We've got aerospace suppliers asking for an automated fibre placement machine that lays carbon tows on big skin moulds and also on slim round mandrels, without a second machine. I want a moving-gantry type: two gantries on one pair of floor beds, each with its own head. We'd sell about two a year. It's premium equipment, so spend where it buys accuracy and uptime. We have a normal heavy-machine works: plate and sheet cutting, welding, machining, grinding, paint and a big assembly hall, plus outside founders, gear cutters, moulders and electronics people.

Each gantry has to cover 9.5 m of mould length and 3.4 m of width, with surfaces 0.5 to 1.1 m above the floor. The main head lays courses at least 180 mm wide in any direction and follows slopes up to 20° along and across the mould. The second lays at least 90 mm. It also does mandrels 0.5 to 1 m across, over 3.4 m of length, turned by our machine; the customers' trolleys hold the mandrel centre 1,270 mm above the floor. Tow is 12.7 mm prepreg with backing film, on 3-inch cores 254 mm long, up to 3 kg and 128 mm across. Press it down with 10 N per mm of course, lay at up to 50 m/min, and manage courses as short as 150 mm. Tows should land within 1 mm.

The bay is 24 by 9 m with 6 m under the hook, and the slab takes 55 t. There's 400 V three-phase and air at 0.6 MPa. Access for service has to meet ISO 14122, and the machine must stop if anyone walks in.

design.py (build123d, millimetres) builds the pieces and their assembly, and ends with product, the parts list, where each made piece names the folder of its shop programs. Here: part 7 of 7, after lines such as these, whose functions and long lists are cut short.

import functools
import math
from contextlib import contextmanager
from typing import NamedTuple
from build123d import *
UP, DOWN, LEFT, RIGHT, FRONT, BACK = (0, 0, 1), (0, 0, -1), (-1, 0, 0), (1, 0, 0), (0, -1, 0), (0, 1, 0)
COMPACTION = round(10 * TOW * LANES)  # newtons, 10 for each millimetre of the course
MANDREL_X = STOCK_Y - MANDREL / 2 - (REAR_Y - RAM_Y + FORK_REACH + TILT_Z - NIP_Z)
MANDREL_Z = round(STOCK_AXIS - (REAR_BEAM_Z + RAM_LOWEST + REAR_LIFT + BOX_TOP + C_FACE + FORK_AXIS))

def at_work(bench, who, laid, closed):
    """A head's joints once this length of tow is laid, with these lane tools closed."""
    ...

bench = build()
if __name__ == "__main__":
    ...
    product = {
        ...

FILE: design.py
        # The CNC, servo drives, heater regulators and safety controller stand in floor cabinets, which are left out.
        # Each rail has its breaker there. Rails, for each gantry, from its connection box on the tray's post:
        #   400 V motor phases from the drives, 32 A peak for each 7 kW motor, 18 A for 4 kW, 12 A for 2.5 kW, 8 A for 1.5 kW;
        #   230 V 13 A from the heater regulator, behind a 16 A breaker and a residual-current device;
        #   48 V 25 A peak for the feed motor; 24 V 20 A, fused again for each branch in the junction cabinet; dry air at 0.6 MPa.
        # Earth (green-yellow 7): from the foundation to a stud on each bed and on the tray's post, and through the chains to
        # studs on the column, the saddle and the ram. Motors and the heater are earthed through their own cables.
        # Every servo has a screened hybrid cable of its own (phases, earth, brake pair, encoder pair) from its drive, through each chain
        # on its way, with a keyed plug at each box: 4 x 4 mm2 and 16 across for 7 kW, 14 for 4 kW, 12 for 2.5 kW, 10 for 1.5 kW.
        # Through the X chain to the junction cabinet: these twelve, the heater's line (black 8), 48 V and 24 V (grey 12 each),
        # feedback and fieldbus (green 18), stop circuit (violet 14) and air (blue 18). From the cabinet:
        #   X motors, four: orange 16; the right pair's through the beam.
        #   X read heads: green 7, to the CNC's absolute scale inputs, which give the safe end limits; skew between the sides trips the drives.
        #   Stop buttons on the toes and the walkway's gate switch: black 7, two channels to the safety I/O. Like the buttons on the barrier
        #   posts and stocks (black 7) and the light curtains at both ends (black 14), which go by the floor duct to the safety controller,
        #   they stop all axes, take the torque away, set the brakes and open the heaters' contactors.
        #   Strip lamps, signal tower and lubrication unit: grey 7, from 24 V outputs in the junction cabinet.
        #   Oil (clear 6): from the lubrication unit to both carriages and, through a Y chain, to the saddle.
        # Through the Y chains: the Y motors (black 14) and the Y read head (green 7); and on through the Z chain to the box in the cap, the six
        # motors of ram and wrist, the heater, 48 V (grey 12), 24 V (grey 10), feedback and fieldbus (green 16) and air (blue 16). From that box:
        #   Z motors; in front the A, B and C motors and the strut's hose (black 6); at the rear the C, A and roll motors.
        #   Through the hollow axes: valve terminals (fieldbus and 24 V, green 8; air, blue 10), feed motor (orange 9), heater with
        #   pyrometer and cut-out (black 8), brake boards (24 V 2.5 A and RS-485, grey 8), and the take-up motors' air main (blue 6).
        #   The take-up motors run together, and their clutches slip at the lanes that stand.
        #   Each board drives eight spool brakes and reads their dancers (grey 3). Each lane cylinder (blue 4) and each side of the
        #   compaction cylinders (blue 6) has its valve; the cooler and the heater's jacket (blue 6) blow as long as the air is on.
        # Headstock and tailstock motors: a hybrid cable each, black 16, from the floor duct.
        "cables": bench.lists["cables"],
        "order": bench.steps,
        # Each pair of dowel holes is reamed through both pieces, once the joint is squared and bolted at the works' trial assembly
        "tolerances": {
            "together": [
                ["Foot bar", "Carriage sole"], ["Beam floor", "Column flange"], ["Ram foot", "Wrist top"], ["Ram foot", "Swivel plate"],
                ["Creel disc", "Hub"], ["Fork bridge", "Hub"], ["Creel table", "Short hub"],
            ],
        },
        "stands": False,
        "carries": [{"on": ["Walkway-1"], "newtons": 1500}, {"on": ["Roller core-1"], "newtons": COMPACTION, "way": list(UP)}],
        "spec": {
            "grams": 48_000_000,  # an estimate: two gantries of 14 t, beds of 0.5 t a metre, tray and stocks
            "volts": 400,
            "hot": {"Heater-1": 250, "Heater-2": 250},  # the lamps' reflectors
            "loads": [{"on": "Roller core-1", "newtons": COMPACTION, "way": list(UP)}],
        },
        "show": [
            {"move": {"X": 200, "Z": -280, "A": 12, "C": 90, "front compaction": -8, "rear X": 1200, "rear C": 60, **at_work(bench, "front", 100, ["pinch"])}, "seconds": 1.2},
            {"move": {"Y": 2400, "A": -15, "rear X": 3600, "rear Y": 310, "rear C": 0, "rear A": 45, **at_work(bench, "front", 2500, [])}, "seconds": 2.4},
            {"move": {"rear X": 3800, **at_work(bench, "front", 2500, ["clamp", "knife"])}, "seconds": 0.2},
            {"move": {"X": 2100, "Z": 240, "A": 0, "B": 10, "C": 0, "rear X": 5700, "rear Z": MANDREL_Z, "rear A": 90, **at_work(bench, "front", 2500, ["clamp"])}, "seconds": 1.9},
            {"move": {"Z": -280, "rear X": 6700, "rear roll": -45, **at_work(bench, "front", 2600, ["pinch"])}, "seconds": 1},
            {"move": {"X": 200, "B": -8, "rear X": MANDREL_X - 8, "rear compaction": -8, **at_work(bench, "front", 4500, []), **at_work(bench, "rear", 100, ["pinch"])}, "seconds": 1.9},
            {"move": {"rear Y": -300, "headstock": 70, "tailstock": -70, **at_work(bench, "front", 4500, ["clamp", "knife"]), **at_work(bench, "rear", 960, [])}, "seconds": 2},
        ],
    }
